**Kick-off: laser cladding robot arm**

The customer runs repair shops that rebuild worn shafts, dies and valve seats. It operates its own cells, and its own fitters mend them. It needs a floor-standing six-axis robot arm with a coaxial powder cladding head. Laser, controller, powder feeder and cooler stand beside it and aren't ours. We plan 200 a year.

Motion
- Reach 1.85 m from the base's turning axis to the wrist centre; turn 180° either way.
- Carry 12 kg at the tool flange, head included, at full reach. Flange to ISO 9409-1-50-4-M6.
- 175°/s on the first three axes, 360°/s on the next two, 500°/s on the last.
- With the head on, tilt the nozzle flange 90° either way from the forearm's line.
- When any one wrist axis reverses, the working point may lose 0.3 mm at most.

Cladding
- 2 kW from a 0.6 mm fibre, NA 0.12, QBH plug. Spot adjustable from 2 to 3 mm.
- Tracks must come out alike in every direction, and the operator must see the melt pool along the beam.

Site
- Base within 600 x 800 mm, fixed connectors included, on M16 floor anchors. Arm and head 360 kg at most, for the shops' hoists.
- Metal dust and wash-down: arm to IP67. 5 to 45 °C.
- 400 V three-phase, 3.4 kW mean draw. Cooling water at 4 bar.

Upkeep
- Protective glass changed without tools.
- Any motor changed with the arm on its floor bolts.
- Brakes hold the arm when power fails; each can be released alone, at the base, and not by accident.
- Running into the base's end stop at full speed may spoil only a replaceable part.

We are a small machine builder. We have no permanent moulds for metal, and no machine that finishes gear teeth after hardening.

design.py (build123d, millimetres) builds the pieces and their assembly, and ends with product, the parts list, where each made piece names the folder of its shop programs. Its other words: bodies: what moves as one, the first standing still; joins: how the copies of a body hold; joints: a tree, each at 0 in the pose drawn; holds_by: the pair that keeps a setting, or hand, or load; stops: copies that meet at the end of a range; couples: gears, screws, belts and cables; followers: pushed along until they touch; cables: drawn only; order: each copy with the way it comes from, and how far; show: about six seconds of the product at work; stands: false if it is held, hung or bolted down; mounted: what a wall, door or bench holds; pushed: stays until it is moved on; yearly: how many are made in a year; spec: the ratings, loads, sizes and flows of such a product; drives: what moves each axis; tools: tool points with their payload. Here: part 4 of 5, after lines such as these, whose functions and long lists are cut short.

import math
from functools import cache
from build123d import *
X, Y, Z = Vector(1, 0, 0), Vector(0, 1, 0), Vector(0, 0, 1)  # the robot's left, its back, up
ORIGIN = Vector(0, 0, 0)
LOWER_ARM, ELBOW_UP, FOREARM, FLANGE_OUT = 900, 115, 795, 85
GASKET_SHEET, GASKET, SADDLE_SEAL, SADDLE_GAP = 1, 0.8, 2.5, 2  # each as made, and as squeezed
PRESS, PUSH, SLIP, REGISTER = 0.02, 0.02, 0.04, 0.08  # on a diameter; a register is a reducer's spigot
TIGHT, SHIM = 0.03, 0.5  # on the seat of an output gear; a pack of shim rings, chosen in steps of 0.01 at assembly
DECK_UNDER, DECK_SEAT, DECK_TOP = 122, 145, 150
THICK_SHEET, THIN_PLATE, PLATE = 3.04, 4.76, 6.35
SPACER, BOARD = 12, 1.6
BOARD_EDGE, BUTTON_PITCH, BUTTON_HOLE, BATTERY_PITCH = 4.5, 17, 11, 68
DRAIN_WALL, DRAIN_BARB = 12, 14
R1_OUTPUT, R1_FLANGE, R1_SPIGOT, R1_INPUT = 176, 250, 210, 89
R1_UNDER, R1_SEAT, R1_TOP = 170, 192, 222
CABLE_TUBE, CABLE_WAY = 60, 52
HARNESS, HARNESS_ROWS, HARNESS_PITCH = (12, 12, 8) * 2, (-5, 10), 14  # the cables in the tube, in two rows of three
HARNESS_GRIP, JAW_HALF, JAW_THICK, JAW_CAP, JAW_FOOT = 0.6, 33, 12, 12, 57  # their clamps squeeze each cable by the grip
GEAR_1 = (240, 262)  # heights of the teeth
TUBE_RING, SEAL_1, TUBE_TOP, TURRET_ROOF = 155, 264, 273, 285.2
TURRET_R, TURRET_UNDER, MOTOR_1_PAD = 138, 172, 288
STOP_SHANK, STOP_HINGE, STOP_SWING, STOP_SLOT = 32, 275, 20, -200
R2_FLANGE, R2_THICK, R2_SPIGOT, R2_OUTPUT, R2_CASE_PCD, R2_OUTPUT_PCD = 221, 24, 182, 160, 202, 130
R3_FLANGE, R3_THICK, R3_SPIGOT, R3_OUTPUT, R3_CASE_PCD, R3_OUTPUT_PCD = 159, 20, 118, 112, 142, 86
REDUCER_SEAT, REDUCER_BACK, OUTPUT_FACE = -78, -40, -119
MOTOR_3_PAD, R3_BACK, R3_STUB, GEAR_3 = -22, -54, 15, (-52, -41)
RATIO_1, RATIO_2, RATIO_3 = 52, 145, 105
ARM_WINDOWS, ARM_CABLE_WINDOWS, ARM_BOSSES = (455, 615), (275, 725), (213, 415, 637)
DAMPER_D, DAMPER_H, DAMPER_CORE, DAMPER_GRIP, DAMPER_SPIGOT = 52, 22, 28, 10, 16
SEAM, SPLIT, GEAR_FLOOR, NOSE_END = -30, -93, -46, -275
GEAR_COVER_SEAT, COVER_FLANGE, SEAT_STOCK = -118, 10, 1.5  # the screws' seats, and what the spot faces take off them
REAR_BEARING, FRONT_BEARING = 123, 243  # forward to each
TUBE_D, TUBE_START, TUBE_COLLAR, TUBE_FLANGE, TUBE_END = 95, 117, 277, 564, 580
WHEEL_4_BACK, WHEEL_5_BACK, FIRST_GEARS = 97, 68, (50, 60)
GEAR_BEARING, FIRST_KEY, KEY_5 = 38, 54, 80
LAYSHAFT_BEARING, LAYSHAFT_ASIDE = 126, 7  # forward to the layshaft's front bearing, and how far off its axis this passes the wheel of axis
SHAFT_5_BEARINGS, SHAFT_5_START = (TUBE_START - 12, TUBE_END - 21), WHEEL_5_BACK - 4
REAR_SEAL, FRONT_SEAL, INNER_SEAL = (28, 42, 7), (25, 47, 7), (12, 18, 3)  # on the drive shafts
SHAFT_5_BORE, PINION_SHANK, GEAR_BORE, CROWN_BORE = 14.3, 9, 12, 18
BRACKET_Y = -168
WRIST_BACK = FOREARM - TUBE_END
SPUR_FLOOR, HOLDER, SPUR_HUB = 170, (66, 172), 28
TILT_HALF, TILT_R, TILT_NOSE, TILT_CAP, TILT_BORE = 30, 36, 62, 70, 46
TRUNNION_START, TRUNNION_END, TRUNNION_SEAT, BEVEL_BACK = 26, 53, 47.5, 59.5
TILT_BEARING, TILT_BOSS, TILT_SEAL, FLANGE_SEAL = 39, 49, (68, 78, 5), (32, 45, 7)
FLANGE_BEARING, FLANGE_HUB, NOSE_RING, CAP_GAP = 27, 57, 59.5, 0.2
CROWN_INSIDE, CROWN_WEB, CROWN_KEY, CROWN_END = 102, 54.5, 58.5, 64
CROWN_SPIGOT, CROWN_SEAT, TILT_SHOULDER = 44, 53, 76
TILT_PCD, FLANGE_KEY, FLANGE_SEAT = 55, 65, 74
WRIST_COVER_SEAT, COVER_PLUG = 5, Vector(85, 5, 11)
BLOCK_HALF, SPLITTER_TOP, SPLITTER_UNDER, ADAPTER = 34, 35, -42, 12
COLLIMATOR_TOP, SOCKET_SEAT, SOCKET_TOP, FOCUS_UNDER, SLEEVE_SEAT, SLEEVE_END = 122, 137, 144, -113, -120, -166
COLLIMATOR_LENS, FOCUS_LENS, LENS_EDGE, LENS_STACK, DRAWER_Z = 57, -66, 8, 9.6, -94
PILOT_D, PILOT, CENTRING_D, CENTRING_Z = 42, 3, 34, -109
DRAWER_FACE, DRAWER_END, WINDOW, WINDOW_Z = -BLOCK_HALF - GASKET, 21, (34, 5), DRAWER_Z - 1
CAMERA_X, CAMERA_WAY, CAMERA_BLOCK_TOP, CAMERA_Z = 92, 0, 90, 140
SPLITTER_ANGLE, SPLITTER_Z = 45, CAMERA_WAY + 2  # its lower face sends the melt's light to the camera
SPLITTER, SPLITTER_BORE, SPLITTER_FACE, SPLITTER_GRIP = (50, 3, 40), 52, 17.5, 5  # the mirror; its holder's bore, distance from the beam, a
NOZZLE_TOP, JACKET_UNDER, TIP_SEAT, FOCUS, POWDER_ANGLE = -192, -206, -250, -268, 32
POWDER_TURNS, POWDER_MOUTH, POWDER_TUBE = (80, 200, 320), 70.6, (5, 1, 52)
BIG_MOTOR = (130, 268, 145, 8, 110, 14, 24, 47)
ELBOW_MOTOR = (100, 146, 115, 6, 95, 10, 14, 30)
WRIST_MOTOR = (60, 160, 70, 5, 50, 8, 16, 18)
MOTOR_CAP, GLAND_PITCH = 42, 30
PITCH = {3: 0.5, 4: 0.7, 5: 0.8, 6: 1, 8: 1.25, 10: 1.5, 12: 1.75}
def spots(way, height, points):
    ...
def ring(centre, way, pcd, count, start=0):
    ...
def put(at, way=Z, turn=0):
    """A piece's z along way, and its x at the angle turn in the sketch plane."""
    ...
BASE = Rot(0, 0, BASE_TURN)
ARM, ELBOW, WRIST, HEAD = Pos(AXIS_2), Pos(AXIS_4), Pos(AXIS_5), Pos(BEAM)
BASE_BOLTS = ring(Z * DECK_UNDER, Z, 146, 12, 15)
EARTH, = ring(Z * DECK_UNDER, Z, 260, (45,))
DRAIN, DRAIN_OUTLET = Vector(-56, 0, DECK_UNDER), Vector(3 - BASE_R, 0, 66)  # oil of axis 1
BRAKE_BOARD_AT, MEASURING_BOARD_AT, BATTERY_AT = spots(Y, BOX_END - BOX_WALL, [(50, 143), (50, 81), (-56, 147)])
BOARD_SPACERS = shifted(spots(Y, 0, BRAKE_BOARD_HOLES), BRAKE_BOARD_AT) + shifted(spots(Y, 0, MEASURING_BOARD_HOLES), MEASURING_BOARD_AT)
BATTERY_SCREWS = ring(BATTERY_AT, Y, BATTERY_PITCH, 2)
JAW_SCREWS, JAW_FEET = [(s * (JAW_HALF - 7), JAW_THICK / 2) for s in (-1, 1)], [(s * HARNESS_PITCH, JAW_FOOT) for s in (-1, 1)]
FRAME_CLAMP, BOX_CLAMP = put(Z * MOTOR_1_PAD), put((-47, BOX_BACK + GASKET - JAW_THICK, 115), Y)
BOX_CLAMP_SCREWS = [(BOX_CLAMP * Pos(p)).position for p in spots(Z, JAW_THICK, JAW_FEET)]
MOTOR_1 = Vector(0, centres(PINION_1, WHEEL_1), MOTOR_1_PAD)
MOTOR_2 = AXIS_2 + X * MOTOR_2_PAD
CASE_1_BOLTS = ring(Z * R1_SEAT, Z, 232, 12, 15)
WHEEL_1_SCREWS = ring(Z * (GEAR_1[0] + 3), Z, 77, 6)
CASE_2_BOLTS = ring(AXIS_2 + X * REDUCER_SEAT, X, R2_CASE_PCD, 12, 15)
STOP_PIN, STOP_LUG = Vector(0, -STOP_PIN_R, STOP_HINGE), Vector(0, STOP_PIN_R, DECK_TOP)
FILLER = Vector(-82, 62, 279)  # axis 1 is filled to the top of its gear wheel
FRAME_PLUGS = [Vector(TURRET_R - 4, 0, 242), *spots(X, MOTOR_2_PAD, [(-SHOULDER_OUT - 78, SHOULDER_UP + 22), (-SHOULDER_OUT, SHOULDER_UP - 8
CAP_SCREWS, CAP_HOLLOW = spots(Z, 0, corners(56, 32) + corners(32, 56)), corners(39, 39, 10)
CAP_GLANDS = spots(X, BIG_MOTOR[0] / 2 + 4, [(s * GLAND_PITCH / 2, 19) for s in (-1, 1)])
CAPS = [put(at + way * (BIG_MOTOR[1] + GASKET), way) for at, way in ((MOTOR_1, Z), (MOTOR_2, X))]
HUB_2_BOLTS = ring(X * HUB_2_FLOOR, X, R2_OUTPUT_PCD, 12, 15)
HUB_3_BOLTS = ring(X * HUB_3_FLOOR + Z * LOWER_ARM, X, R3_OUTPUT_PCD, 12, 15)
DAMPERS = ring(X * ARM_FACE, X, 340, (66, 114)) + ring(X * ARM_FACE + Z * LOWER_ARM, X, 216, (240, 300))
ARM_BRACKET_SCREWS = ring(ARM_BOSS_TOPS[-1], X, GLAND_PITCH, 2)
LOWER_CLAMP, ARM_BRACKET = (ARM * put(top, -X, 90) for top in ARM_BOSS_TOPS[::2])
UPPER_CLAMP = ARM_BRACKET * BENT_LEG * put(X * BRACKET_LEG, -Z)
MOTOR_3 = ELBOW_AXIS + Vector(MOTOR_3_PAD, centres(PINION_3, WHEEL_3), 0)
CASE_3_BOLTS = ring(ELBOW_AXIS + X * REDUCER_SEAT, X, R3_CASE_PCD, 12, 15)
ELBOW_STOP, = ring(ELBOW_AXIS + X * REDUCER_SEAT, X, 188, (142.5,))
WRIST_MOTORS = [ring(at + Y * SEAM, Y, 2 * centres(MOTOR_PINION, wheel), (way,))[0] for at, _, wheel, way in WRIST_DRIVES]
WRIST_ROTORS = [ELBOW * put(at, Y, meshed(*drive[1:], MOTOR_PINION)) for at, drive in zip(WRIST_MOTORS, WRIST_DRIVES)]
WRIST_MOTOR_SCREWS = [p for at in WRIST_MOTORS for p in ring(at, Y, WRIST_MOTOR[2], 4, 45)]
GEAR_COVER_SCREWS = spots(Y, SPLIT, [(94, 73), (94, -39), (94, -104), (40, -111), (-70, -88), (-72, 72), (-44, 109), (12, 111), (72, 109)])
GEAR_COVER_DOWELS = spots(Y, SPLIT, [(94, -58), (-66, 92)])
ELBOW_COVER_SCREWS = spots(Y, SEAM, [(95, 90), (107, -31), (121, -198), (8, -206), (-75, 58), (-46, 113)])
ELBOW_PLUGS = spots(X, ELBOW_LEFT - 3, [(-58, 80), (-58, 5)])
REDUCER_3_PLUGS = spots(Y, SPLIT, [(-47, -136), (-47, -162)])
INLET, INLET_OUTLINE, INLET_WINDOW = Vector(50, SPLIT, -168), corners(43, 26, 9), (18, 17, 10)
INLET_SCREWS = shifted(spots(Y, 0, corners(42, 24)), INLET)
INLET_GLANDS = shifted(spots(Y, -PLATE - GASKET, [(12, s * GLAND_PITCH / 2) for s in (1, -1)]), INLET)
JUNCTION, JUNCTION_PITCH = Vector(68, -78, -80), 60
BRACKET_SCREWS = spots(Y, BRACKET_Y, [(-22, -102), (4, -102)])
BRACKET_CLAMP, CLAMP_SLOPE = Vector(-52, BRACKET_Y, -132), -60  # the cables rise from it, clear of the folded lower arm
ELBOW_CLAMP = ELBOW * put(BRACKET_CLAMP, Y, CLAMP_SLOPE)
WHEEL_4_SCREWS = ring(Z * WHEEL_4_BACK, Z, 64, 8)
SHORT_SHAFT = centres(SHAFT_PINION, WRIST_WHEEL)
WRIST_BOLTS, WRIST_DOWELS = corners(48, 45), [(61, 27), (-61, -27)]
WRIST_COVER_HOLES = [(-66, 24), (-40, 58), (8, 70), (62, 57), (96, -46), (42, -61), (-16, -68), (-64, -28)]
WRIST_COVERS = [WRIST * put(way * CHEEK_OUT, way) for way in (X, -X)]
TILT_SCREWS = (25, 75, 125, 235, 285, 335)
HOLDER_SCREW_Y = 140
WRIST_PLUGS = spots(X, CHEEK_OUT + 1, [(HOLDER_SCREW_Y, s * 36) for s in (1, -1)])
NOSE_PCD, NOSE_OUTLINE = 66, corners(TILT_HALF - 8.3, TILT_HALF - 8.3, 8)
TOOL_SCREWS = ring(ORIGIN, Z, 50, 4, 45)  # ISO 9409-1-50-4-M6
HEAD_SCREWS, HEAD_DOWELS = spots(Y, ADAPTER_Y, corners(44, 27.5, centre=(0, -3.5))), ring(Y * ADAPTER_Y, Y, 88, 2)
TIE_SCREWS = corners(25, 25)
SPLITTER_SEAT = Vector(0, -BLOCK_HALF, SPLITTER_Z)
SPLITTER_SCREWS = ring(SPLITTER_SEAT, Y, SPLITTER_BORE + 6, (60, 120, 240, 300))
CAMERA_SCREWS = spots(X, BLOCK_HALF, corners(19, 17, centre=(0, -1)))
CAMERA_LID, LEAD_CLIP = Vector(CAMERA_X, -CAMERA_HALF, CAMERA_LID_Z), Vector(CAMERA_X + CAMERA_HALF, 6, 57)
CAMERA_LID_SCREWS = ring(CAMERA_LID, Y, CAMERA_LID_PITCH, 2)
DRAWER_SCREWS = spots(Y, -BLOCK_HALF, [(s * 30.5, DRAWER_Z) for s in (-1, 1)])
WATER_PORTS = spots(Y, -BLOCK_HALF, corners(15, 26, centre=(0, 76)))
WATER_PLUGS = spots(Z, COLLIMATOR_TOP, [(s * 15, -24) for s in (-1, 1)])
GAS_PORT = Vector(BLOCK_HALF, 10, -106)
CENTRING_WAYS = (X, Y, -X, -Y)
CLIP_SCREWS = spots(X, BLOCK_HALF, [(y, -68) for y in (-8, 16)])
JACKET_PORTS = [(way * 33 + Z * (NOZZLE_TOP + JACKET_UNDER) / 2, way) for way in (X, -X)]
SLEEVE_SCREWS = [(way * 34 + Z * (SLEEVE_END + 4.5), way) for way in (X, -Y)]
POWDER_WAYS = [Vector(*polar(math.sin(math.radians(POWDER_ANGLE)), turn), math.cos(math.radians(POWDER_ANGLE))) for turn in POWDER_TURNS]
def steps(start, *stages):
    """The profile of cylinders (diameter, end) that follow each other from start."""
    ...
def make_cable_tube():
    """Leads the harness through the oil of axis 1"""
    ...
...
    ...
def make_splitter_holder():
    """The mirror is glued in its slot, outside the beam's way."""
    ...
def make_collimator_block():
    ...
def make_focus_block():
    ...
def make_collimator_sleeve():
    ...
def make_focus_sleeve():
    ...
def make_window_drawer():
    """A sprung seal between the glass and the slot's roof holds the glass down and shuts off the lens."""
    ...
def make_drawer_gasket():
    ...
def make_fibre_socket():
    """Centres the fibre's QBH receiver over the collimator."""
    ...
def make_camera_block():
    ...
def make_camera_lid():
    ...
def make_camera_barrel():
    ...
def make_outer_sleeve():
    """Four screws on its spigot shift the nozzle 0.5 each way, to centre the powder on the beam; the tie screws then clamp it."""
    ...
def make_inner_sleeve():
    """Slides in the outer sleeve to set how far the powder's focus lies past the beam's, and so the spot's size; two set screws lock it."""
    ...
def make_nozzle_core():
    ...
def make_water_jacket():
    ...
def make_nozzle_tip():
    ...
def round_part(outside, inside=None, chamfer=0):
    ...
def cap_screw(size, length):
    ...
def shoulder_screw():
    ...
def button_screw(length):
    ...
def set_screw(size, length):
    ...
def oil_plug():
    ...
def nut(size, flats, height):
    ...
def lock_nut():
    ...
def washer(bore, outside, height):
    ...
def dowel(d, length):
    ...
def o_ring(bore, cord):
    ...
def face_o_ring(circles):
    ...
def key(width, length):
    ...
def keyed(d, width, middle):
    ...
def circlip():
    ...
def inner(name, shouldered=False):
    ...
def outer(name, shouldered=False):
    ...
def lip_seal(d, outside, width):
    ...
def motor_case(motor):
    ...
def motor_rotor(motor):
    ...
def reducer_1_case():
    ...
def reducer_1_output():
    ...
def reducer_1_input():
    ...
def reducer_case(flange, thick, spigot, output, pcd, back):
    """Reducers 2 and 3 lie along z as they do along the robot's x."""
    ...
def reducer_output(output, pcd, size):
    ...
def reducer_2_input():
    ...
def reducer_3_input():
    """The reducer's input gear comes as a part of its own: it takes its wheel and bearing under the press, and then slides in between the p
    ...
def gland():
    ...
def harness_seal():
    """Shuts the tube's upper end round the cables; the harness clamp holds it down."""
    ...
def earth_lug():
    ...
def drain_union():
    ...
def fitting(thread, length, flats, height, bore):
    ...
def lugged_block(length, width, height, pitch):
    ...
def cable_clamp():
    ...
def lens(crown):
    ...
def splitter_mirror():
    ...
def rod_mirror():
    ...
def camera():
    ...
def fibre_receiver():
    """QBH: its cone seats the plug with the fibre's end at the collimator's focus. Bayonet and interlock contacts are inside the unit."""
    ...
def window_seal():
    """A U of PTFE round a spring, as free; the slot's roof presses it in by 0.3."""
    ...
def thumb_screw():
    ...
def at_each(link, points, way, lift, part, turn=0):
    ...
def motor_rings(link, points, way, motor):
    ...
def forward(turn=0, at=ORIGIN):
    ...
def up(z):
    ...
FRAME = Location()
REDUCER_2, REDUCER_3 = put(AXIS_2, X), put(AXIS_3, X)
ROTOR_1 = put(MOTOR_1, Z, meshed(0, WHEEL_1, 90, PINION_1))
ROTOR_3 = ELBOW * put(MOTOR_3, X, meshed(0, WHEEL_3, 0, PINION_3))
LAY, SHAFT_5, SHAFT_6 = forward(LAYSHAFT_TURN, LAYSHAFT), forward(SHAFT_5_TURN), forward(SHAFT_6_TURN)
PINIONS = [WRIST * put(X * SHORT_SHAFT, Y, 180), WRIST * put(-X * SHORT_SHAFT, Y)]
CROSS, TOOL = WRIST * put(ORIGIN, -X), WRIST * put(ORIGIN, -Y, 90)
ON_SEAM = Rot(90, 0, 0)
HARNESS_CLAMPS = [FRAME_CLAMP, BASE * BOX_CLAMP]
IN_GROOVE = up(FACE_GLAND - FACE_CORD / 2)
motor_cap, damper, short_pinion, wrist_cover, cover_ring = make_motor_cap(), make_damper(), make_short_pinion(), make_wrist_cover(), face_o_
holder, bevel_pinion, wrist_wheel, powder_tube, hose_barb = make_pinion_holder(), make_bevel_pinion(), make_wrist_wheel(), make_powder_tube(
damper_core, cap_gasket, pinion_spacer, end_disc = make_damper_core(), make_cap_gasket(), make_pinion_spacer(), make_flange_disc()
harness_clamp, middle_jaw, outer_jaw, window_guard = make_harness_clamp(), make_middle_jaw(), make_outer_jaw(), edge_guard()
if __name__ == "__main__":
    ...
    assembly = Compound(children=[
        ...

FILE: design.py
        *at_each(BASE, BOARD_SPACERS, -Y, SPACER + BOARD, cap_screw(3, 8)),  # Board screw
        BASE * put(BATTERY_AT, -Y) * lugged_block(58, 34, 20, BATTERY_PITCH),  # Backup battery-1
        *at_each(BASE, BATTERY_SCREWS, -Y, 4, cap_screw(4, 10)),  # Battery screw
        BASE * put(EARTH, -Z) * earth_lug(),  # Earth lug-1
        *at_each(BASE, [EARTH], -Z, 1, washer(6.4, 11, 0.7)),  # Earth lock washer
        *at_each(BASE, [EARTH], -Z, 1.7, cap_screw(6, 12)),  # Earth screw
        make_cable_tube(),  # Cable tube-1
        up(TUBE_RING) * o_ring(CABLE_TUBE - 3, 2),  # Cable tube O-ring-1
        up(DECK_UNDER) * round_part(steps(-4, (CABLE_WAY + 4, 0), (CABLE_WAY + 2 * PRESS, 12)), [(CABLE_WAY + 2, -4), (CABLE_WAY - 3, -1), (CABLE_WAY - 3, 12)]),  # Cable bush-1

        up(TURRET_ROOF) * harness_seal(),  # Harness seal-1
        *[place * harness_clamp for place in HARNESS_CLAMPS],  # Harness clamp
        *[place * middle_jaw for place in HARNESS_CLAMPS],  # Harness clamp bar
        *[place * outer_jaw for place in HARNESS_CLAMPS],  # Harness clamp cap
        *[screw for place in HARNESS_CLAMPS for screw in at_each(place, spots(Y, HARNESS_ROWS[0], JAW_SCREWS), -Y, JAW_CAP, cap_screw(6, 40))],  # Harness clamp screw
        *at_each(FRAME_CLAMP, spots(Z, 0, JAW_FEET), Z, JAW_THICK, cap_screw(6, 20)),  # Frame clamp screw
        *at_each(BASE, BOX_CLAMP_SCREWS, -Y, JAW_THICK, cap_screw(6, 25)),  # Box clamp screw
        BASE * Pos(STOP_LUG) * make_stop_lug(),  # Stop lug-1
        BASE * Pos(DRAIN.X, DRAIN.Y, DECK_SEAT - 0.8) * o_ring(10, 2),  # Drain O-ring-1
        BASE * put(DRAIN, -Z) * fitting(12, 10, 17, 20, 8),  # Drain fitting-1
        BASE * put(DRAIN_OUTLET, -X) * drain_union(),  # Drain union-1
        BASE * reducer_1_output(),  # Reducer 1 carrier-1
        *at_each(BASE, BASE_BOLTS, -Z, 0, cap_screw(12, 40)),  # Carrier 1 screw

        make_frame(),  # Frame-1
        reducer_1_case(),  # Reducer 1 case-1
        up(R1_SEAT + 8) * o_ring(R1_SPIGOT - 5, 3),  # Reducer 1 O-ring-1
        *at_each(FRAME, CASE_1_BOLTS, -Z, R1_SEAT - R1_UNDER, cap_screw(10, 40)),  # Case 1 screw
        reducer_1_input(),  # Reducer 1 input-1
        make_wheel_1(),  # Axis 1 gear wheel-1
        *at_each(FRAME, WHEEL_1_SCREWS, Z, 10, cap_screw(6, 20)),  # Axis 1 gear screw
        up(SEAL_1) * lip_seal(CABLE_TUBE, 75, 8),  # Axis 1 seal-1
        Pos(MOTOR_1) * motor_case(BIG_MOTOR),  # Main motor-1
        ROTOR_1 * motor_rotor(BIG_MOTOR),  # Main rotor-1
        ROTOR_1 * up(-MOTOR_1_PAD) * make_pinion_1(),  # Axis 1 pinion-1
        Pos(0, MOTOR_1.Y, GEAR_1[0] - 3) * washer(9, 28, 3),  # Pinion washer-1
        put((0, MOTOR_1.Y, GEAR_1[0] - 3), -Z) * cap_screw(8, 20),  # Pinion screw with thread lock-1
        Pos(STOP_PIN) * make_stop_pin(),  # Stop pin-1
        Pos(STOP_PIN) * make_stop_buffer(),  # Stop buffer-1
        put((0, STOP_SLOT, STOP_HINGE), -Y) * shoulder_screw(),  # Stop hinge screw-1
        REDUCER_2 * reducer_case(R2_FLANGE, R2_THICK, R2_SPIGOT, R2_OUTPUT, R2_CASE_PCD, REDUCER_BACK),  # Reducer 2 case-1
        REDUCER_2 * up(REDUCER_SEAT + 6) * o_ring(R2_SPIGOT - 5, 3),  # Reducer 2 O-ring-1
        *at_each(FRAME, CASE_2_BOLTS, -X, R2_THICK, cap_screw(10, 40)),  # Case 2 screw
        REDUCER_2 * reducer_2_input(),  # Reducer 2 input-1
        put(MOTOR_2, X) * motor_case(BIG_MOTOR),  # Main motor-2
        put(MOTOR_2, X) * motor_rotor(BIG_MOTOR),  # Main rotor-2
        *[screw for at, way in ((MOTOR_1, Z), (MOTOR_2, X)) for screw in at_each(FRAME, ring(at, way, BIG_MOTOR[2], 4, 45), way, BIG_MOTOR[5], cap_screw(8, 30))],  # Main motor screw
        *motor_rings(FRAME, [MOTOR_1], Z, BIG_MOTOR) + motor_rings(FRAME, [MOTOR_2], X, BIG_MOTOR),  # Main motor O-ring
        *[place * up(-GASKET) * cap_gasket for place in CAPS],  # Motor cap gasket
        *[place * motor_cap for place in CAPS],  # Motor cap
        *[screw for place in CAPS for screw in at_each(place, CAP_SCREWS, Z, MOTOR_CAP - 2, cap_screw(5, 50))],  # Motor cap screw
        *[part for place in CAPS for part in at_each(place, CAP_GLANDS, X, 0, gland(), 30)],  # Motor gland
        *at_each(FRAME, FRAME_PLUGS, X, 0, oil_plug()) + at_each(FRAME, [FILLER], Z, 0, oil_plug()),  # Frame oil plug

        ARM * make_lower_arm(),  # Lower arm-1
        REDUCER_2 * reducer_output(R2_OUTPUT, R2_OUTPUT_PCD, 12),  # Reducer 2 carrier-1
        *at_each(ARM, HUB_2_BOLTS, -X, 0, cap_screw(12, 40)),  # Carrier 2 screw
        REDUCER_3 * reducer_output(R3_OUTPUT, R3_OUTPUT_PCD, 10),  # Reducer 3 carrier-1
        *at_each(ARM, HUB_3_BOLTS, -X, 0, cap_screw(10, 35)),  # Carrier 3 screw
        *at_each(ARM, DAMPERS, X, 0, damper),  # Damper
        *at_each(ARM, DAMPERS, X, 0, damper_core),  # Damper core
        *at_each(ARM, DAMPERS, X, DAMPER_GRIP, cap_screw(12, 40)),  # Damper screw
        *[ARM * in_window(z) * window_guard for z in ARM_CABLE_WINDOWS],  # Window edge guard
        ARM_BRACKET * make_arm_bracket(),  # Arm bracket-1
        *at_each(ARM, ARM_BRACKET_SCREWS, -X, THIN_PLATE, button_screw(16)),  # Arm bracket screw
        *[place * cable_clamp() for place in (LOWER_CLAMP, UPPER_CLAMP)],  # Arm cable clamp
        *[place * button_screw(35) for place in (LOWER_CLAMP * up(22), UPPER_CLAMP * put(-Z * THIN_PLATE, -Z))],  # Arm clamp screw
        UPPER_CLAMP * up(22) * lock_nut(),  # Arm clamp nut-1

        ELBOW * make_arm_housing(),  # Arm housing-1
        REDUCER_3 * reducer_case(R3_FLANGE, R3_THICK, R3_SPIGOT, R3_OUTPUT, R3_CASE_PCD, R3_BACK),  # Reducer 3 case-1
        REDUCER_3 * up(REDUCER_SEAT + 6) * o_ring(R3_SPIGOT - 5, 3),  # Reducer 3 O-ring-1
        *at_each(ELBOW, CASE_3_BOLTS, -X, R3_THICK, cap_screw(8, 35)),  # Case 3 screw
        REDUCER_3 * reducer_3_input(),  # Reducer 3 input-1
        REDUCER_3 * make_wheel_3(),  # Axis 3 gear wheel-1
        REDUCER_3 * up(REDUCER_BACK + 1) * inner("6001"),  # Input bearing inner-1
        REDUCER_3 * up(REDUCER_BACK + 1) * outer("6001"),  # Input bearing outer-1
        ROTOR_3 * up(-MOTOR_3_PAD) * make_pinion_3(),  # Axis 3 pinion-1
        ELBOW * put(MOTOR_3, X) * motor_case(ELBOW_MOTOR),  # Elbow motor-1
        ROTOR_3 * motor_rotor(ELBOW_MOTOR),  # Elbow rotor-1
        *at_each(ELBOW, ring(MOTOR_3, X, ELBOW_MOTOR[2], 4, 45), X, ELBOW_MOTOR[5], cap_screw(6, 20)),  # Elbow motor screw
        *motor_rings(ELBOW, [MOTOR_3], X, ELBOW_MOTOR),  # Elbow motor O-ring
        *motor_rings(ELBOW, WRIST_MOTORS, Y, WRIST_MOTOR),  # Wrist motor O-ring
        ELBOW * put(ELBOW_STOP, -X) * make_elbow_stop(),  # Elbow stop-1
        *at_each(ELBOW, WRIST_MOTORS, Y, 0, motor_case(WRIST_MOTOR), 90),  # Wrist motor
        *[place * motor_rotor(WRIST_MOTOR) for place in WRIST_ROTORS],  # Wrist rotor
        *[place * short_pinion for place in WRIST_ROTORS[::2]],  # Short motor pinion
        WRIST_ROTORS[1] * make_long_pinion(),  # Long motor pinion-1
        *at_each(ELBOW, WRIST_MOTOR_SCREWS, Y, WRIST_MOTOR[5], cap_screw(5, 16)),  # Wrist motor screw
        *at_each(ELBOW, ELBOW_PLUGS, X, 0, oil_plug()) + at_each(ELBOW, REDUCER_3_PLUGS, -Y, 0, oil_plug()),  # Elbow oil plug
        ELBOW * put(JUNCTION, Y) * lugged_block(50, 26, 20, JUNCTION_PITCH),  # Harness connector block-1
        *at_each(ELBOW, ring(JUNCTION, Y, JUNCTION_PITCH, 2), Y, 4, cap_screw(4, 10)),  # Connector block screw
        ELBOW * put(INLET, -Y) * make_inlet_gasket(),  # Inlet gasket-1
        ELBOW * put(INLET - Y * GASKET, -Y) * make_inlet_plate(),  # Inlet plate-1
        *at_each(ELBOW, INLET_SCREWS, -Y, GASKET + PLATE, cap_screw(5, 16)),  # Inlet plate screw
        *at_each(ELBOW, INLET_GLANDS, -Y, 0, gland()),  # Inlet gland
        ELBOW * make_elbow_gasket(),  # Elbow gasket-1
        ELBOW * make_elbow_cover(),  # Elbow cover-1
        *at_each(ELBOW, ELBOW_COVER_SCREWS + [SADDLE_SCREW], Y, COVER_FLANGE, cap_screw(6, 20)),  # Elbow cover screw
        ELBOW * make_gear_cover(),  # Gear cover-1
        *at_each(ELBOW, GEAR_COVER_DOWELS, -Y, -10, dowel(8, 20)),  # Gear cover dowel
        *at_each(ELBOW, GEAR_COVER_SCREWS, -Y, SPLIT - GEAR_COVER_SEAT, cap_screw(8, 40)),  # Gear cover screw
        ELBOW * Pos(0, BRACKET_Y) * ON_SEAM * make_cable_bracket(),  # Cable bracket-1
        *at_each(ELBOW, BRACKET_SCREWS, -Y, THICK_SHEET, button_screw(12)),  # Bracket screw with thread lock
        ELBOW_CLAMP * cable_clamp(),  # Elbow cable clamp-1
        *at_each(ELBOW, [BRACKET_CLAMP], -Y, THICK_SHEET, button_screw(35)),  # Elbow clamp screw
        *at_each(ELBOW, [BRACKET_CLAMP], Y, 22, lock_nut()),  # Elbow clamp nut
        LAY * make_layshaft(),  # Layshaft-1
        LAY * make_layshaft_wheel(),  # Layshaft gear-1
        LAY * keyed(GEAR_BORE, 4, FIRST_KEY) * key(4, 12),  # Layshaft key-1
        *[LAY * up(z) * inner("6001") for z in (GEAR_BEARING, LAYSHAFT_BEARING)],  # Layshaft bearing inner
        *[LAY * up(z) * outer("6001") for z in (GEAR_BEARING, LAYSHAFT_BEARING)],  # Layshaft bearing outer

        forward() * make_tube(),  # Forearm tube-1
        forward() * make_seal_track(),  # Seal track-1
        forward() * up(REAR_BEARING) * inner("61916"),  # Rear tube bearing inner-1
        forward() * up(REAR_BEARING) * outer("61916"),  # Rear tube bearing outer-1
        forward() * up(FRONT_BEARING) * inner("61918"),  # Front tube bearing inner-1
        forward() * up(FRONT_BEARING) * outer("61918"),  # Front tube bearing outer-1
        forward() * up(-NOSE_END - 12) * lip_seal(100, 130, 12),  # Axis 4 seal-1
        forward() * up(REAR_BEARING - SHIM) * washer(80.1, 89, SHIM),  # Axis 4 shim-1
        forward() * up(TUBE_START + 1) * lip_seal(*REAR_SEAL),  # Rear shaft seal-1
        forward() * put(Z * TUBE_END, -Z) * lip_seal(*FRONT_SEAL),  # Front shaft seal-1
        SHAFT_5 * up(SHAFT_5_START + 0.5) * lip_seal(*INNER_SEAL),  # Inner shaft seal-1
        forward() * make_wheel_4(),  # Axis 4 gear wheel-1
        *at_each(forward(), WHEEL_4_SCREWS, -Z, -6, cap_screw(6, 25)),  # Axis 4 gear screw
        SHAFT_5 * make_shaft_5(),  # Outer drive shaft-1
        SHAFT_5 * make_wheel_5(),  # Axis 5 gear wheel-1
        SHAFT_5 * keyed(24, 4, KEY_5) * key(4, 12),  # Outer shaft key-1
        SHAFT_5 * up(WHEEL_5_BACK - 1.25) * circlip(),  # Circlip-1
        *[SHAFT_5 * up(z) * inner("6005-2RS") for z in SHAFT_5_BEARINGS],  # Outer shaft bearing inner
        *[SHAFT_5 * up(z) * outer("6005-2RS") for z in SHAFT_5_BEARINGS],  # Outer shaft bearing outer
        SHAFT_6 * make_shaft_6(),  # Inner drive shaft-1
        SHAFT_6 * make_wheel_6(),  # Axis 6 gear wheel-1
        SHAFT_6 * make_pinion_6(),  # Axis 6 pinion-1
        *[SHAFT_6 * keyed(10, 3, z) * key(3, 10) for z in (FIRST_KEY, sum(SHAFT_6_TEETH) / 2)],  # Inner shaft key
        SHAFT_6 * up(GEAR_BEARING) * inner("6000"),  # Tail bearing inner-1
        SHAFT_6 * up(GEAR_BEARING) * outer("6000"),  # Tail bearing outer-1
        SHAFT_6 * up(FOREARM - SPUR_FLOOR) * inner("698"),  # Pilot bearing inner-1
        SHAFT_6 * up(FOREARM - SPUR_FLOOR) * outer("698"),  # Pilot bearing outer-1

        WRIST * make_wrist_housing(),  # Wrist housing-1
        WRIST * put(Y * WRIST_BACK, -Y) * IN_GROOVE * face_o_ring(SPUR_SEAL),  # Wrist O-ring-1
        *at_each(forward(), spots(Z, TUBE_END, WRIST_DOWELS), Z, -8, dowel(6, 16)),  # Wrist dowel
        *at_each(forward(), spots(Z, TUBE_FLANGE, WRIST_BOLTS), -Z, 0, cap_screw(10, 35)),  # Wrist screw
        *[place * IN_GROOVE * cover_ring for place in WRIST_COVERS],  # Wrist cover O-ring
        *[place * wrist_cover for place in WRIST_COVERS],  # Wrist cover
        *[screw for place in WRIST_COVERS for screw in at_each(place, spots(Z, 0, WRIST_COVER_HOLES), Z, WRIST_COVER_SEAT, cap_screw(5, 16))],  # Wrist cover screw
        *at_each(WRIST, WRIST_PLUGS, X, 0, oil_plug()) + [place * Pos(COVER_PLUG) * oil_plug() for place in WRIST_COVERS],  # Wrist oil plug
        *[place * holder for place in PINIONS],  # Pinion holder
        *[WRIST * put(way * (SHORT_SHAFT + 30.99) + Y * HOLDER_SCREW_Y, way) * set_screw(8, 12) for way in (X, -X)],  # Holder screw
        *[place * bevel_pinion for place in PINIONS],  # Bevel pinion
        *[place * pinion_spacer for place in PINIONS],  # Pinion spacer
        *[place * up(z) * inner("7002 AC") for place in PINIONS for z in (HOLDER[0], HOLDER[1] - 9)],  # Pinion bearing inner
        *[place * up(z) * outer("7002 AC") for place in PINIONS for z in (HOLDER[0], HOLDER[1] - 9)],  # Pinion bearing outer
        *[place * keyed(GEAR_BORE, 4, HOLDER[1] + SPUR_HUB / 2) * key(4, 20) for place in PINIONS],  # Pinion key
        PINIONS[0] * put(Z * (HOLDER[1] + SPUR_HUB), -Z) * wrist_wheel,  # Wrist spur gear-1
        PINIONS[1] * up(HOLDER[1]) * wrist_wheel,  # Wrist spur gear-2
        *[place * up(HOLDER[1] + SPUR_HUB) * nut(10, 16, 5) for place in PINIONS],  # Pinion nut

        WRIST * make_tilt_housing(),  # Tilt housing-1
        *[WRIST * put(way * TILT_BEARING, way) * inner("71814 AC", shouldered=True) for way in (X, -X)],  # Tilt bearing inner
        *[WRIST * put(way * TILT_BEARING, way) * outer("71814 AC", shouldered=True) for way in (X, -X)],  # Tilt bearing outer
        *[WRIST * put(way * TILT_BOSS, way) * washer(70.1, 76, SHIM) for way in (X, -X)],  # Tilt shim
        *[WRIST * put(way * (TILT_BEARING - 1), -way) * lip_seal(*TILT_SEAL) for way in (X, -X)],  # Axis 5 seal
        WRIST * put(X * SHORT_SHAFT, X) * make_bevel_wheel_5(),  # Axis 5 bevel gear-1
        WRIST * put(ORIGIN, X) * make_left_trunnion(),  # Left trunnion-1
        CROSS * make_trunnion(),  # Trunnion-1
        *at_each(WRIST, ring(ORIGIN, X, TILT_PCD, TILT_SCREWS), X, CROWN_SEAT, cap_screw(5, 30)),  # Bevel gear screw
        *at_each(WRIST, ring(ORIGIN, X, TILT_PCD, TILT_SCREWS), -X, TRUNNION_SEAT, cap_screw(5, 25)),  # Trunnion screw
        CROSS * make_cross_shaft(),  # Cross shaft-1
        *[CROSS * up(z) * inner("7004 AC") for z in (TRUNNION_START, TRUNNION_END - 12)],  # Cross bearing inner
        *[CROSS * up(z) * outer("7004 AC") for z in (TRUNNION_START, TRUNNION_END - 12)],  # Cross bearing outer
        CROSS * up(TRUNNION_START + 12) * washer(20.1, 26, TRUNNION_END - TRUNNION_START - 24),  # Cross spacer-1
        *[CROSS * up(z) * washer(20.1, 26, SHIM) for z in (TRUNNION_START - SHIM, TRUNNION_END)],  # Cross shim
        CROSS * up(SHORT_SHAFT) * make_bevel_wheel_6(),  # Axis 6 bevel gear-1
        CROSS * keyed(CROWN_BORE, 4, CROWN_KEY) * key(4, 8),  # Cross shaft key-1
        TOOL * make_flange_shaft(),  # Flange shaft-1
        TOOL * up(FLANGE_BEARING - SHIM) * washer(25.1, 32, SHIM),  # Flange shim-1
        *[TOOL * up(z) * inner("7205 B") for z in (FLANGE_BEARING, FLANGE_HUB - 15)],  # Flange bearing inner
        *[TOOL * up(z) * outer("7205 B") for z in (FLANGE_BEARING, FLANGE_HUB - 15)],  # Flange bearing outer
        TOOL * make_nose_cap(),  # Nose cap-1
        TOOL * up(NOSE_RING) * o_ring(49, 2),  # Nose cap O-ring-1
        *at_each(TOOL, ring(ORIGIN, Z, NOSE_PCD, 4, 45), Z, TILT_CAP - 4, cap_screw(4, 12)),  # Nose cap screw
        TOOL * up(TILT_CAP - FLANGE_SEAL[2]) * lip_seal(*FLANGE_SEAL),  # Axis 6 seal-1
        TOOL * make_tool_flange(),  # Tool flange-1
        TOOL * keyed(20, 4, FLANGE_KEY) * key(4, 12),  # Flange key-1
        *[place * end_disc for place in (TOOL, CROSS * up(CROWN_END - FLANGE_SEAT))],  # Flange end disc
        *[place * button_screw(16) for place in (TOOL * up(FLANGE_SEAT + 3), CROSS * up(CROWN_END + 3))],  # Flange screw with thread lock
        TOOL * Pos(25, 0, FLANGE_OUT - 8) * dowel(6, 16),  # Flange dowel-1

        HEAD * make_adapter(),  # Adapter plate-1
        *at_each(TOOL, TOOL_SCREWS, Z, FLANGE_OUT + ADAPTER - 6.5, cap_screw(6, 16)),  # Adapter screw
        *at_each(HEAD, HEAD_DOWELS, -Y, -8, dowel(6, 16)),  # Head dowel
        HEAD * make_splitter_block(),  # Splitter block-1
        *at_each(HEAD, HEAD_SCREWS, -Y, 10, cap_screw(6, 20)),  # Head screw
        HEAD * put(SPLITTER_SEAT, -Y) * make_splitter_holder(),  # Splitter holder-1
        HEAD * put((0, -SPLITTER_FACE - SPLITTER_GRIP, SPLITTER_Z), Y, SPLITTER_ANGLE) * splitter_mirror(),  # Splitter mirror-1
        *at_each(HEAD, SPLITTER_SCREWS, -Y, 4, cap_screw(3, 10)),  # Splitter screw
        HEAD * make_collimator_block(),  # Collimator block-1
        HEAD * put(Z * (COLLIMATOR_LENS + LENS_EDGE), -Z) * lens(3),  # Collimating lens-1
        HEAD * up(FOCUS_LENS) * lens(1.5),  # Focusing lens-1
        *[HEAD * up(z + 8.8) * o_ring(33, 2) for z in (COLLIMATOR_LENS, FOCUS_LENS)],  # Lens O-ring
        HEAD * up(COLLIMATOR_LENS + LENS_STACK) * make_collimator_sleeve(),  # Collimator sleeve-1
        HEAD * up(FOCUS_LENS + LENS_STACK) * make_focus_sleeve(),  # Focus sleeve-1
        *at_each(HEAD, WATER_PLUGS, Z, -0.5, set_screw(8, 8)),  # Water plug
        *[HEAD * put(at, way) * fitting(5, 4, 8, 14, 2.5) for at, way in [(p, -Y) for p in WATER_PORTS] + [(GAS_PORT, X)] + JACKET_PORTS],  # Hose fitting
        HEAD * make_fibre_socket(),  # Fibre socket-1
        HEAD * fibre_receiver(),  # Fibre receiver-1
        *at_each(HEAD, spots(Z, SOCKET_SEAT, TIE_SCREWS), Z, 0, cap_screw(5, 110)),  # Upper tie screw
        HEAD * make_camera_block(),  # Camera block-1
        *at_each(HEAD, CAMERA_SCREWS, X, 14, cap_screw(4, 20)),  # Camera block screw
        HEAD * Pos(CAMERA_X, 0) * rod_mirror(),  # Camera mirror-1
        HEAD * put(CAMERA_LID, -Y) * make_camera_lid(),  # Camera lid-1
        *at_each(HEAD, CAMERA_LID_SCREWS, -Y, THICK_SHEET, thumb_screw()),  # Camera lid screw
        HEAD * Pos(CAMERA_X, 0) * make_camera_barrel(),  # Camera barrel-1
        HEAD * Pos(CAMERA_X, 0, CAMERA_Z) * camera(),  # Camera-1
        HEAD * make_focus_block(),  # Focus block-1
        HEAD * make_window_drawer(),  # Window drawer-1
        HEAD * up(WINDOW_Z) * round_part(steps(0, WINDOW)),  # Protective window-1
        HEAD * up(WINDOW_Z + WINDOW[1]) * window_seal(),  # Window seal-1
        HEAD * Pos(0, -BLOCK_HALF) * ON_SEAM * make_drawer_gasket(),  # Drawer gasket-1
        *at_each(HEAD, DRAWER_SCREWS, -Y, 4 + GASKET, thumb_screw()),  # Drawer screw
        *at_each(HEAD, CLIP_SCREWS + [LEAD_CLIP], X, 0, cap_screw(4, 6)),  # Hose clip screw
        *[HEAD * put(Z * CENTRING_Z + way * (CENTRING_D / 2 + 10), way) * set_screw(4, 10) for way in CENTRING_WAYS],  # Centring screw
        HEAD * make_outer_sleeve(),  # Outer nozzle sleeve-1
        *at_each(HEAD, spots(Z, SLEEVE_SEAT, TIE_SCREWS), -Z, 0, cap_screw(5, 90)),  # Lower tie screw
        HEAD * make_inner_sleeve(),  # Inner nozzle sleeve-1
        *[HEAD * put(at - way * SLIP / 2, way) * set_screw(5, 10) for at, way in SLEEVE_SCREWS],  # Sleeve screw
        HEAD * make_nozzle_core(),  # Nozzle core-1
        HEAD * make_water_jacket(),  # Water jacket-1
        HEAD * up(TIP_SEAT) * make_nozzle_tip(),  # Nozzle tip-1
        *[HEAD * put(Z * FOCUS + way * (POWDER_MOUTH - 8), way) * powder_tube for way in POWDER_WAYS],  # Powder tube
        *[HEAD * put(Z * FOCUS + way * (POWDER_MOUTH + POWDER_TUBE[2] - 16), way) * hose_barb for way in POWDER_WAYS],  # Hose barb
    ])


# ======== Product
ORANGE = "#f47b14 paint"
IRON, ALLOY, BAR, GEAR_STEEL, SHAFT_STEEL = "ductile iron", "aluminium A356", "aluminium 6061-T6", "case-hardening steel 16MnCr5", "alloy steel 42CrMo4"


def made(material, finish, *names):
    return {name: {"folder": name.lower().replace(" ", "_"), "material": material, "finish": finish} for name in names}


def bought(what, *names, **more):
    return {name: {"bought": what, **more} for name in names}


def unit(what, finish, **parts):
    return {name.replace("_", " "): {"bought": what, "finish": finish, "material": "steel", "grams": grams} for name, grams in parts.items()}


def thread(points, d, start, end, male=False, pitch=None):
    return [{"male": male, "d": d, "pitch": pitch or PITCH[d], "from": [p.X, p.Y, start], "to": [p.X, p.Y, end]} for p in points]


def n(*items):
    """Copies: a piece's name gives its first, and a number after the name gives so many."""
    out = []
    for item in items:
        out += [f"{out[-1][:-2]}-{k}" for k in range(2, item + 1)] if isinstance(item, int) else [item if item.rpartition("-")[2].isdigit() else item + "-1"]
    return out

# Screws and nuts on gears and shafts, set screws, and all screws and spacers in holes that pass a sealed wall are set with medium thread lock, which isn't drawn
# The fine-pitch thin nuts are ISO 8675; they have the sizes of ISO 4035
SCREWS = {
    "ISO4762 M3x8": ["Signal connector screw", "Board screw"], "ISO4762 M3x10": ["Splitter screw"], "ISO4762 M4x6": ["Hose clip screw"],
    "ISO4762 M4x10": ["Power connector screw", "Battery screw", "Connector block screw"], "ISO4762 M4x12": ["Nose cap screw"], "ISO4762 M4x16": ["Button guard screw"], "ISO4762 M4x20": ["Camera block screw"],
    "ISO4762 M5x16": ["Wrist motor screw", "Inlet plate screw", "Wrist cover screw"], "ISO4762 M5x25": ["Trunnion screw"], "ISO4762 M5x30": ["Bevel gear screw"],
    "ISO4762 M5x50": ["Motor cap screw"], "ISO4762 M5x90": ["Lower tie screw"], "ISO4762 M5x110": ["Upper tie screw"],
    "ISO4762 M6x12": ["Earth screw"], "ISO4762 M6x16": ["Adapter screw"], "ISO4762 M6x25": ["Axis 4 gear screw", "Box clamp screw"], "ISO4762 M6x40": ["Harness clamp screw"],
    "ISO4762 M6x20": ["Box cover screw", "Axis 1 gear screw", "Elbow motor screw", "Elbow cover screw", "Head screw", "Frame clamp screw"],
    "ISO4762 M8x20": ["Pinion screw with thread lock"], "ISO4762 M8x30": ["Main motor screw"], "ISO4762 M8x35": ["Case 3 screw"], "ISO4762 M8x40": ["Gear cover screw"],
    "ISO4762 M10x35": ["Carrier 3 screw", "Wrist screw"], "ISO4762 M10x40": ["Case 1 screw", "Case 2 screw"], "ISO4762 M12x40": ["Carrier 1 screw", "Carrier 2 screw", "Damper screw"],
    "ISO7380 M6x12": ["Floor plate screw", "Guard screw", "Bracket screw with thread lock"], "ISO7380 M6x16": ["Level pad screw", "Arm bracket screw", "Flange screw with thread lock"],
    "ISO7380 M6x35": ["Arm clamp screw", "Elbow clamp screw"],
    "ISO4026 M8x12": ["Holder screw"], "ISO4026 M5x10": ["Sleeve screw"], "ISO4026 M4x10": ["Centring screw"],
    "ISO7040 M6": ["Arm clamp nut", "Elbow clamp nut"], "ISO4035 M10x1": ["Pinion nut"], "ISO2338 8x20": ["Gear cover dowel"], "ISO2338 6x16": ["Wrist dowel", "Flange dowel", "Head dowel"],
}
# Bearing: size, then for each copy the shaft in its inner ring and the seat round its outer ring
BEARING_SEATS = {
    "Layshaft bearing": ("6001", ("Layshaft", "Arm housing"), ("Layshaft", "Gear cover")), "Input bearing": ("6001", ("Reducer 3 input", "Arm housing")),
    "Rear tube bearing": ("61916", ("Forearm tube", "Gear cover")), "Front tube bearing": ("61918", ("Forearm tube", "Gear cover")),
    "Outer shaft bearing": ("6005-2RS", ("Outer drive shaft", "Axis 4 gear wheel"), ("Outer drive shaft", "Forearm tube")),
    "Tail bearing": ("6000", ("Inner drive shaft", "Arm housing")), "Pilot bearing": ("698", ("Inner drive shaft", "Wrist housing")),
    "Pinion bearing": ("7002 AC", *[(f"Bevel pinion-{k}", f"Pinion holder-{k}") for k in (1, 1, 2, 2)]),
    "Tilt bearing": ("71814 AC", ("Left trunnion", "Wrist housing"), ("Trunnion", "Wrist housing")),
    "Cross bearing": ("7004 AC", *[("Cross shaft", "Trunnion")] * 2), "Flange bearing": ("7205 B", *[("Flange shaft", "Tilt housing")] * 2),
}

PIECES = {
    **made(IRON, ORANGE, "Base", "Frame", "Lower arm"),
    **made(ALLOY, ORANGE, "Box cover", "Motor cap", "Arm housing", "Gear cover", "Elbow cover", "Forearm tube", "Wrist housing", "Wrist cover"),
    **made("steel DC01", ORANGE, "Floor plate", "Guard plate", "Cable bracket"),
    **made("mild steel S235", ORANGE, "Level pad", "Inlet plate", "Arm bracket"),
    **made("structural steel S355", ORANGE, "Stop pin"),
    **made("steel C45", ORANGE, "Tilt housing", "Nose cap"),
    **made(SHAFT_STEEL, ORANGE, "Stop lug", "Elbow stop", "Damper core"),
    **made("steel C45", "steel", "Cable tube", "Pinion holder", "Pinion spacer"),
    **made(SHAFT_STEEL, "steel", "Outer drive shaft", "Inner drive shaft", "Trunnion", "Left trunnion", "Tool flange", "Flange end disc", "Seal track"),
    **made(GEAR_STEEL, "steel", "Axis 1 gear wheel", "Axis 1 pinion", "Axis 3 gear wheel", "Axis 3 pinion", "Short motor pinion", "Long motor pinion", "Layshaft", "Layshaft gear", "Axis 4 gear wheel", "Axis 5 gear wheel",
           "Axis 6 gear wheel", "Axis 6 pinion", "Wrist spur gear", "Bevel pinion", "Axis 5 bevel gear", "Axis 6 bevel gear", "Cross shaft", "Flange shaft"),
    **made("rubber NBR", "black rubber", "Floor gasket", "Box gasket", "Motor cap gasket", "Elbow gasket", "Inlet gasket", "Drawer gasket"),
    **made("TPU", "#f47b14 plastic", "Damper", "Stop buffer"),
    **made("FR4", "green plastic", "Brake release board", "Measuring board"),
    **made(BAR, "aluminium", "Adapter plate", "Splitter block", "Splitter holder", "Collimator block", "Collimator sleeve", "Focus sleeve", "Fibre socket", "Camera block", "Camera barrel",
           "Focus block", "Window drawer", "Outer nozzle sleeve", "Inner nozzle sleeve", "Camera lid", "Button guard", "Harness clamp", "Harness clamp bar", "Harness clamp cap"),
    **made("copper", "nickel", "Nozzle core", "Water jacket", "Nozzle tip"),
    **made("stainless steel 304", "stainless steel", "Powder tube", "Hose barb"),
    **{name: {"bought": what} for what, names in SCREWS.items() for name in names},
    **{f"{name} {ring_name}": {"bought": f"BEARING {size}"} if len(size) < 5 else
       {"bought": f"angular contact ball bearing {size}, for paired mounting" if size[0] == "7" else f"deep groove ball bearing {size}", "material": "steel", "finish": "steel"}
       for name, (size, *_) in BEARING_SEATS.items() for ring_name in ("inner", "outer")},
    **unit(f"hollow cycloidal reducer size 100, {RATIO_1}:1, 980 N m, with main bearings and seals", "blackened steel", Reducer_1_case=6500, Reducer_1_carrier=10500, Reducer_1_input=2000),
    **unit(f"cycloidal reducer size 125, {RATIO_2}:1, 1225 N m, with main bearings and seal", "blackened steel", Reducer_2_case=9400, Reducer_2_carrier=4300, Reducer_2_input=250),
    **unit(f"cycloidal reducer size 42, {RATIO_3}:1, 412 N m, with main bearings, seal and central input shaft", "blackened steel", Reducer_3_case=4100, Reducer_3_carrier=2100, Reducer_3_input=150),
    **unit("AC servo motor 3.3 kW 10.5 N m 4500 rpm 400 V IP67 with shaft oil seal, resolver and 24 V brake 16 N m", ORANGE, Main_motor=11000, Main_rotor=4000),
    **unit("AC servo motor 1.1 kW 3.5 N m 4500 rpm 400 V with shaft oil seal, resolver and 24 V brake 6 N m", "black paint", Elbow_motor=3700, Elbow_rotor=1300),
    **unit("AC servo motor 600 W 1.9 N m 4500 rpm 400 V with shaft oil seal, resolver and 24 V brake 2 N m", "black paint", Wrist_motor=1600, Wrist_rotor=500),
    **bought("parallel key DIN 6885 A 4x4x12", "Layshaft key", "Outer shaft key", "Flange key", material="steel", finish="steel"),
    **bought("parallel key DIN 6885 A 3x3x10", "Inner shaft key", material="steel", finish="steel"),
    **bought("parallel key DIN 6885 A 4x4x20", "Pinion key", material="steel", finish="steel"),
    **bought("parallel key DIN 6885 A 4x4x8", "Cross shaft key", material="steel", finish="steel"),
    **{name: {"bought": f"pack of precision shim rings {size}", "material": "steel", "finish": "steel"} for name, size in {
        "Axis 4 shim": "80x89x0.5", "Tilt shim": "70x76x0.5", "Cross shim": "20x26x0.5", "Cross spacer": "20x26x3", "Flange shim": "25x32x0.5"}.items()},
    **bought("shoulder screw ISO 7379 12x60 M10, 12.9, with thread lock", "Stop hinge screw", material="steel", finish="blackened steel", threads=thread([ORIGIN], 10, -60, -76, True)),
    **bought("circlip DIN 471 24x1.2", "Circlip", material="spring steel", finish="blackened steel", flexible=True),
    **bought("right-angle ring lug M6, 2.5 mm2", "Earth lug", material="copper", finish="tin"),
    **bought("serrated lock washer DIN 6798 A 6.4", "Earth lock washer", material="spring steel", finish="zinc steel"),
    **bought("washer ISO 7094 9x28x3", "Pinion washer", material="steel", finish="zinc steel"),
    **{name: {"bought": what, "material": "rubber NBR", "finish": "black rubber"} for name, what in {
        "Axis 1 seal": "radial shaft seal DIN 3760 60x75x8 NBR", "Axis 4 seal": "radial shaft seal DIN 3760 100x130x12 NBR", "Axis 6 seal": "radial shaft seal DIN 3760 32x45x7 NBR",
        "Axis 5 seal": "radial shaft seal 68x78x5 NBR", "Rear shaft seal": "radial shaft seal DIN 3760 28x42x7 NBR", "Front shaft seal": "radial shaft seal DIN 3760 25x47x7 NBR",
        "Inner shaft seal": "radial shaft seal G 12x18x3 NBR", "Nose cap O-ring": "ORING 49x2", "Drain O-ring": "ORING 10x2",
        "Reducer 1 O-ring": "ORING 205x3", "Reducer 2 O-ring": "ORING 177x3", "Reducer 3 O-ring": "ORING 113x3", "Wrist O-ring": "O-ring 112x2 NBR", "Lens O-ring": "ORING 33x2",
        "Main motor O-ring": "ORING 110x1.5", "Elbow motor O-ring": "ORING 95x1.5", "Wrist motor O-ring": "ORING 50x1.5", "Cable tube O-ring": "ORING 57x2",
        "Wrist cover O-ring": "O-ring 150x2 NBR", "Window edge guard": "edge protection channel for a 7 mm wall, NBR, 240 long",
        "Power connector gasket": "flange gasket size 16 B, NBR", "Signal connector gasket": "square flange gasket 38, NBR", "Harness seal": "flanged split sealing insert 64 for six cables, NBR"}.items()},
    **bought("nylon cable bush for a 52 hole", "Cable bush", material="PA6", finish="black plastic"),
    **bought("hose fitting M12x1.5 for 10 mm oil hose", "Drain fitting", material="brass", finish="nickel", threads=thread([ORIGIN], 12, 0, -10, True, 1.5)),
    **bought("bulkhead union M16x1.5 for 10 mm oil hose, with sealing ring and cap", "Drain union", material="brass", finish="nickel", threads=thread([ORIGIN], 16, 0, -DRAIN_WALL, True, 1.5)),
    **bought("oil plug DIN 908 M12x1.5 with sealing ring", "Frame oil plug", "Elbow oil plug", "Wrist oil plug", material="steel", finish="blackened steel", threads=thread([ORIGIN], 12, 0, -12, True, 1.5)),
    **bought("taper screw plug DIN 906 M8x1", "Water plug", material="stainless steel", finish="stainless steel", threads=thread([ORIGIN], 8, 0, -8, True, 1)),
    **bought("cable gland M20x1.5 IP68", "Motor gland", "Inlet gland", material="brass", finish=ORANGE, threads=thread([ORIGIN], 20, 0, -8, True, 1.5)),
    **bought("blanking plug M16x1.5 with sealing ring", "Air port plug", material="brass", finish="nickel", threads=thread([ORIGIN], 16, 0, -7, True, 1.5)),
    **bought("push-in fitting M5 for 4 mm hose", "Hose fitting", material="brass", finish="nickel", threads=thread([ORIGIN], 5, 0, -4, True)),
    **bought("hexagon spacer M3x12 male-female", "Board spacer", material="brass", finish="nickel", threads=thread([ORIGIN], 3, 0, -6, True) + thread([ORIGIN], 3, SPACER, SPACER - 8)),
    **bought("heavy-duty connector size 16 B, 32 poles and earth, 500 V 16 A, keyed", "Power connector", material="aluminium", finish="grey paint", grams=220),
    **bought("circular connector 12 poles 60 V 3 A, keyed, square flange", "Signal connector", material="aluminium", finish="nickel", grams=45),
    **bought("harness connector block with eight keyed sockets, 500 V 16 A", "Harness connector block", material="PBT", finish="black plastic", grams=45),
    **bought("lithium backup battery pack 3.6 V 7.2 Ah with protection and keyed plug", "Backup battery", material="plastic", finish="blue plastic", grams=70),
    **bought("silicone membrane push button cap with stem, 2.5 stroke", "Brake button cap", material="silicone", finish="black rubber"),
    **bought("twin cable clamp DIN 3015-3 2x12, aluminium", "Arm cable clamp", "Elbow cable clamp", material="aluminium", finish="black paint"),
    **{name: {"bought": what, "material": "glass", "finish": "clear"} for name, what in {
        "Collimating lens": "fused silica lens 38, f 100, coated for 1080 nm", "Focusing lens": "fused silica lens 38, f 200, coated for 1080 nm", "Protective window": "fused silica window 34x5",
        "Splitter mirror": "dichroic mirror 50x40x3", "Camera mirror": "rod mirror 12.5, 45 degrees"}.items()},
    **bought("process camera with lens, 12 V 2 W", "Camera", material="aluminium", finish="aluminium", grams=140, threads=thread([ORIGIN], 25, 0, -5, True, 0.75)),
    **bought("QBH fibre receiver with bayonet lock and interlock bridge, M36x1", "Fibre receiver", material="stainless steel", finish="nickel", grams=450,
             threads=thread([ORIGIN], 36, SOCKET_TOP - PILOT, SOCKET_TOP - 12, True, 1)),
    **bought("spring-energised PTFE face seal 29x34x2.8", "Window seal", material="PTFE", finish="white plastic", flexible=True),
    **bought("knurled thumb screw M3x10", "Drawer screw", "Camera lid screw", material="stainless steel", finish="stainless steel", threads=thread([ORIGIN], 3, 0, -10, True)),
}
for name, threads in {
    "Reducer 1 carrier": thread(BASE_BOLTS, 12, DECK_SEAT, DECK_SEAT + 22), "Reducer 1 input": thread(WHEEL_1_SCREWS, 6, GEAR_1[0] + 3, GEAR_1[0] - 11),
    "Reducer 2 carrier": thread(ring(ORIGIN, Z, R2_OUTPUT_PCD, 12, 15), 12, OUTPUT_FACE, OUTPUT_FACE + 22),
    "Reducer 3 carrier": thread(ring(ORIGIN, Z, R3_OUTPUT_PCD, 12, 15), 10, OUTPUT_FACE, OUTPUT_FACE + 22),
    "Main motor": thread(CAP_SCREWS, 5, BIG_MOTOR[1], BIG_MOTOR[1] - 14), "Main rotor": thread([ORIGIN], 8, -BIG_MOTOR[7], 19 - BIG_MOTOR[7]),
    "Fibre socket": thread([ORIGIN], 36, SOCKET_TOP - PILOT, SOCKET_TOP - 13, False, 1),
    "Camera block": thread([X * CAMERA_X], 24, CAMERA_BLOCK_TOP, CAMERA_BLOCK_TOP - 13, False, 1.5),
    "Camera barrel": thread([ORIGIN], 24, CAMERA_BLOCK_TOP - 10, CAMERA_BLOCK_TOP - 3, True, 1.5) + thread([ORIGIN], 25, CAMERA_Z, CAMERA_Z - 7, False, 0.75),
    "Inner nozzle sleeve": thread([ORIGIN], 36, NOZZLE_TOP, NOZZLE_TOP + 12, False, 1),
    "Nozzle core": thread([ORIGIN], 36, NOZZLE_TOP + 10, NOZZLE_TOP + 2, True, 1) + thread([ORIGIN], 10, TIP_SEAT, TIP_SEAT + 14, False, 1),
    "Nozzle tip": thread([ORIGIN], 10, 12, 2, True, 1),
}.items():
    PIECES[name]["threads"] = threads

BODIES = {
    "base": n("Base"),
    "frame": n("Frame", "Reducer 1 case", "Reducer 1 O-ring", "Case 1 screw", 12, "Axis 1 seal", "Main motor", 2, "Stop hinge screw", "Harness seal", "Reducer 2 case", "Reducer 2 O-ring",
               "Case 2 screw", 12, "Main motor screw", 8, "Motor cap", 2, "Motor cap screw", 16, "Motor gland", 4, "Frame oil plug", 4, "Main motor O-ring", 2, "Motor cap gasket", 2,
               "Harness clamp", "Harness clamp bar", "Harness clamp cap", "Harness clamp screw", 2, "Frame clamp screw", 2),
    "stop pin": n("Stop pin", "Stop buffer"),
    "centre gear": n("Reducer 1 input", "Axis 1 gear wheel", "Axis 1 gear screw", 6),
    "rotor 1": n("Main rotor-1", "Axis 1 pinion", "Pinion washer", "Pinion screw with thread lock"),
    "rotor 2": n("Main rotor-2", "Reducer 2 input"),
    "lower arm": n("Lower arm", "Reducer 2 carrier", "Carrier 2 screw", 12, "Reducer 3 carrier", "Carrier 3 screw", 12, "Damper", 4, "Damper core", 4, "Damper screw", 4,
                   "Window edge guard", 2, "Arm bracket", "Arm bracket screw", 2, "Arm cable clamp", 2, "Arm clamp screw", 2, "Arm clamp nut"),
    "elbow": n("Arm housing", "Reducer 3 case", "Reducer 3 O-ring", "Case 3 screw", 12, "Elbow motor", "Elbow motor screw", 4, "Elbow stop", "Wrist motor", 3,
               "Wrist motor screw", 12, "Elbow oil plug", 4, "Harness connector block", "Connector block screw", 2, "Inlet plate", "Inlet plate screw", 4, "Inlet gland", 2, "Elbow gasket", "Inlet gasket",
               "Elbow cover", "Elbow cover screw", 7, "Gear cover", "Gear cover dowel", 2, "Gear cover screw", 9, "Cable bracket", "Bracket screw with thread lock", 2, "Elbow cable clamp",
               "Elbow clamp screw", "Elbow clamp nut", "Axis 4 seal", "Elbow motor O-ring", "Wrist motor O-ring", 3),
    "input 3": n("Reducer 3 input", "Axis 3 gear wheel"),
    "rotor 3": n("Elbow rotor", "Axis 3 pinion"),
    "rotor 4": n("Wrist rotor-1", "Short motor pinion-1"),
    "rotor 5": n("Wrist rotor-2", "Long motor pinion"),
    "rotor 6": n("Wrist rotor-3", "Short motor pinion-2"),
    "layshaft": n("Layshaft", "Layshaft gear", "Layshaft key"),
    "forearm": n("Forearm tube", "Seal track", "Axis 4 gear wheel", "Axis 4 gear screw", 8, "Wrist housing", "Wrist O-ring", "Wrist dowel", 2, "Wrist screw", 4, "Wrist cover O-ring", 2, "Wrist cover", 2,
                 "Wrist cover screw", 16, "Wrist oil plug", 4, "Pinion holder", 2, "Holder screw", 2, "Axis 4 shim", "Rear shaft seal", "Front shaft seal", "Axis 5 seal", 2),
    "outer shaft": n("Outer drive shaft", "Axis 5 gear wheel", "Outer shaft key", "Circlip", "Inner shaft seal"),
    "inner shaft": n("Inner drive shaft", "Axis 6 gear wheel", "Axis 6 pinion", "Inner shaft key", 2),
    **{f"pinion {4 + k}": [f"{name}-{k}" for name in ("Bevel pinion", "Pinion spacer", "Pinion key", "Wrist spur gear", "Pinion nut")] for k in (1, 2)},
    "tilt": n("Tilt housing", "Axis 5 bevel gear", "Trunnion", "Left trunnion", "Bevel gear screw", 6, "Trunnion screw", 6, "Nose cap", "Nose cap O-ring", "Nose cap screw", 4, "Axis 6 seal", "Tilt shim", 2),
    "cross shaft": n("Cross shaft", "Axis 6 bevel gear", "Cross shaft key", "Cross spacer", "Cross shim", 2, "Flange end disc-2", "Flange screw with thread lock-2"),
    "tool": n("Tool flange", "Flange shaft", "Flange shim", "Flange key", "Flange end disc", "Flange screw with thread lock", "Flange dowel", "Adapter plate", "Adapter screw", 4, "Splitter block", "Head screw", 4,
              "Splitter holder", "Splitter mirror", "Splitter screw", 4, "Collimator block", "Collimating lens", "Focusing lens", "Lens O-ring", 2, "Collimator sleeve", "Focus sleeve",
              "Water plug", 2, "Hose fitting", 7, "Fibre socket", "Fibre receiver", "Upper tie screw", 4, "Camera block", "Camera block screw", 4, "Camera mirror", "Camera barrel", "Camera",
              "Focus block", "Window drawer", "Protective window", "Drawer screw", 2, "Outer nozzle sleeve", "Lower tie screw", 4, "Inner nozzle sleeve", "Sleeve screw", 2, "Nozzle core",
              "Water jacket", "Nozzle tip", "Powder tube", 3, "Hose barb", 3, "Window seal", "Drawer gasket", "Hose clip screw", 3, "Centring screw", 4,
              "Head dowel", 2, "Camera lid", "Camera lid screw", 2),
}
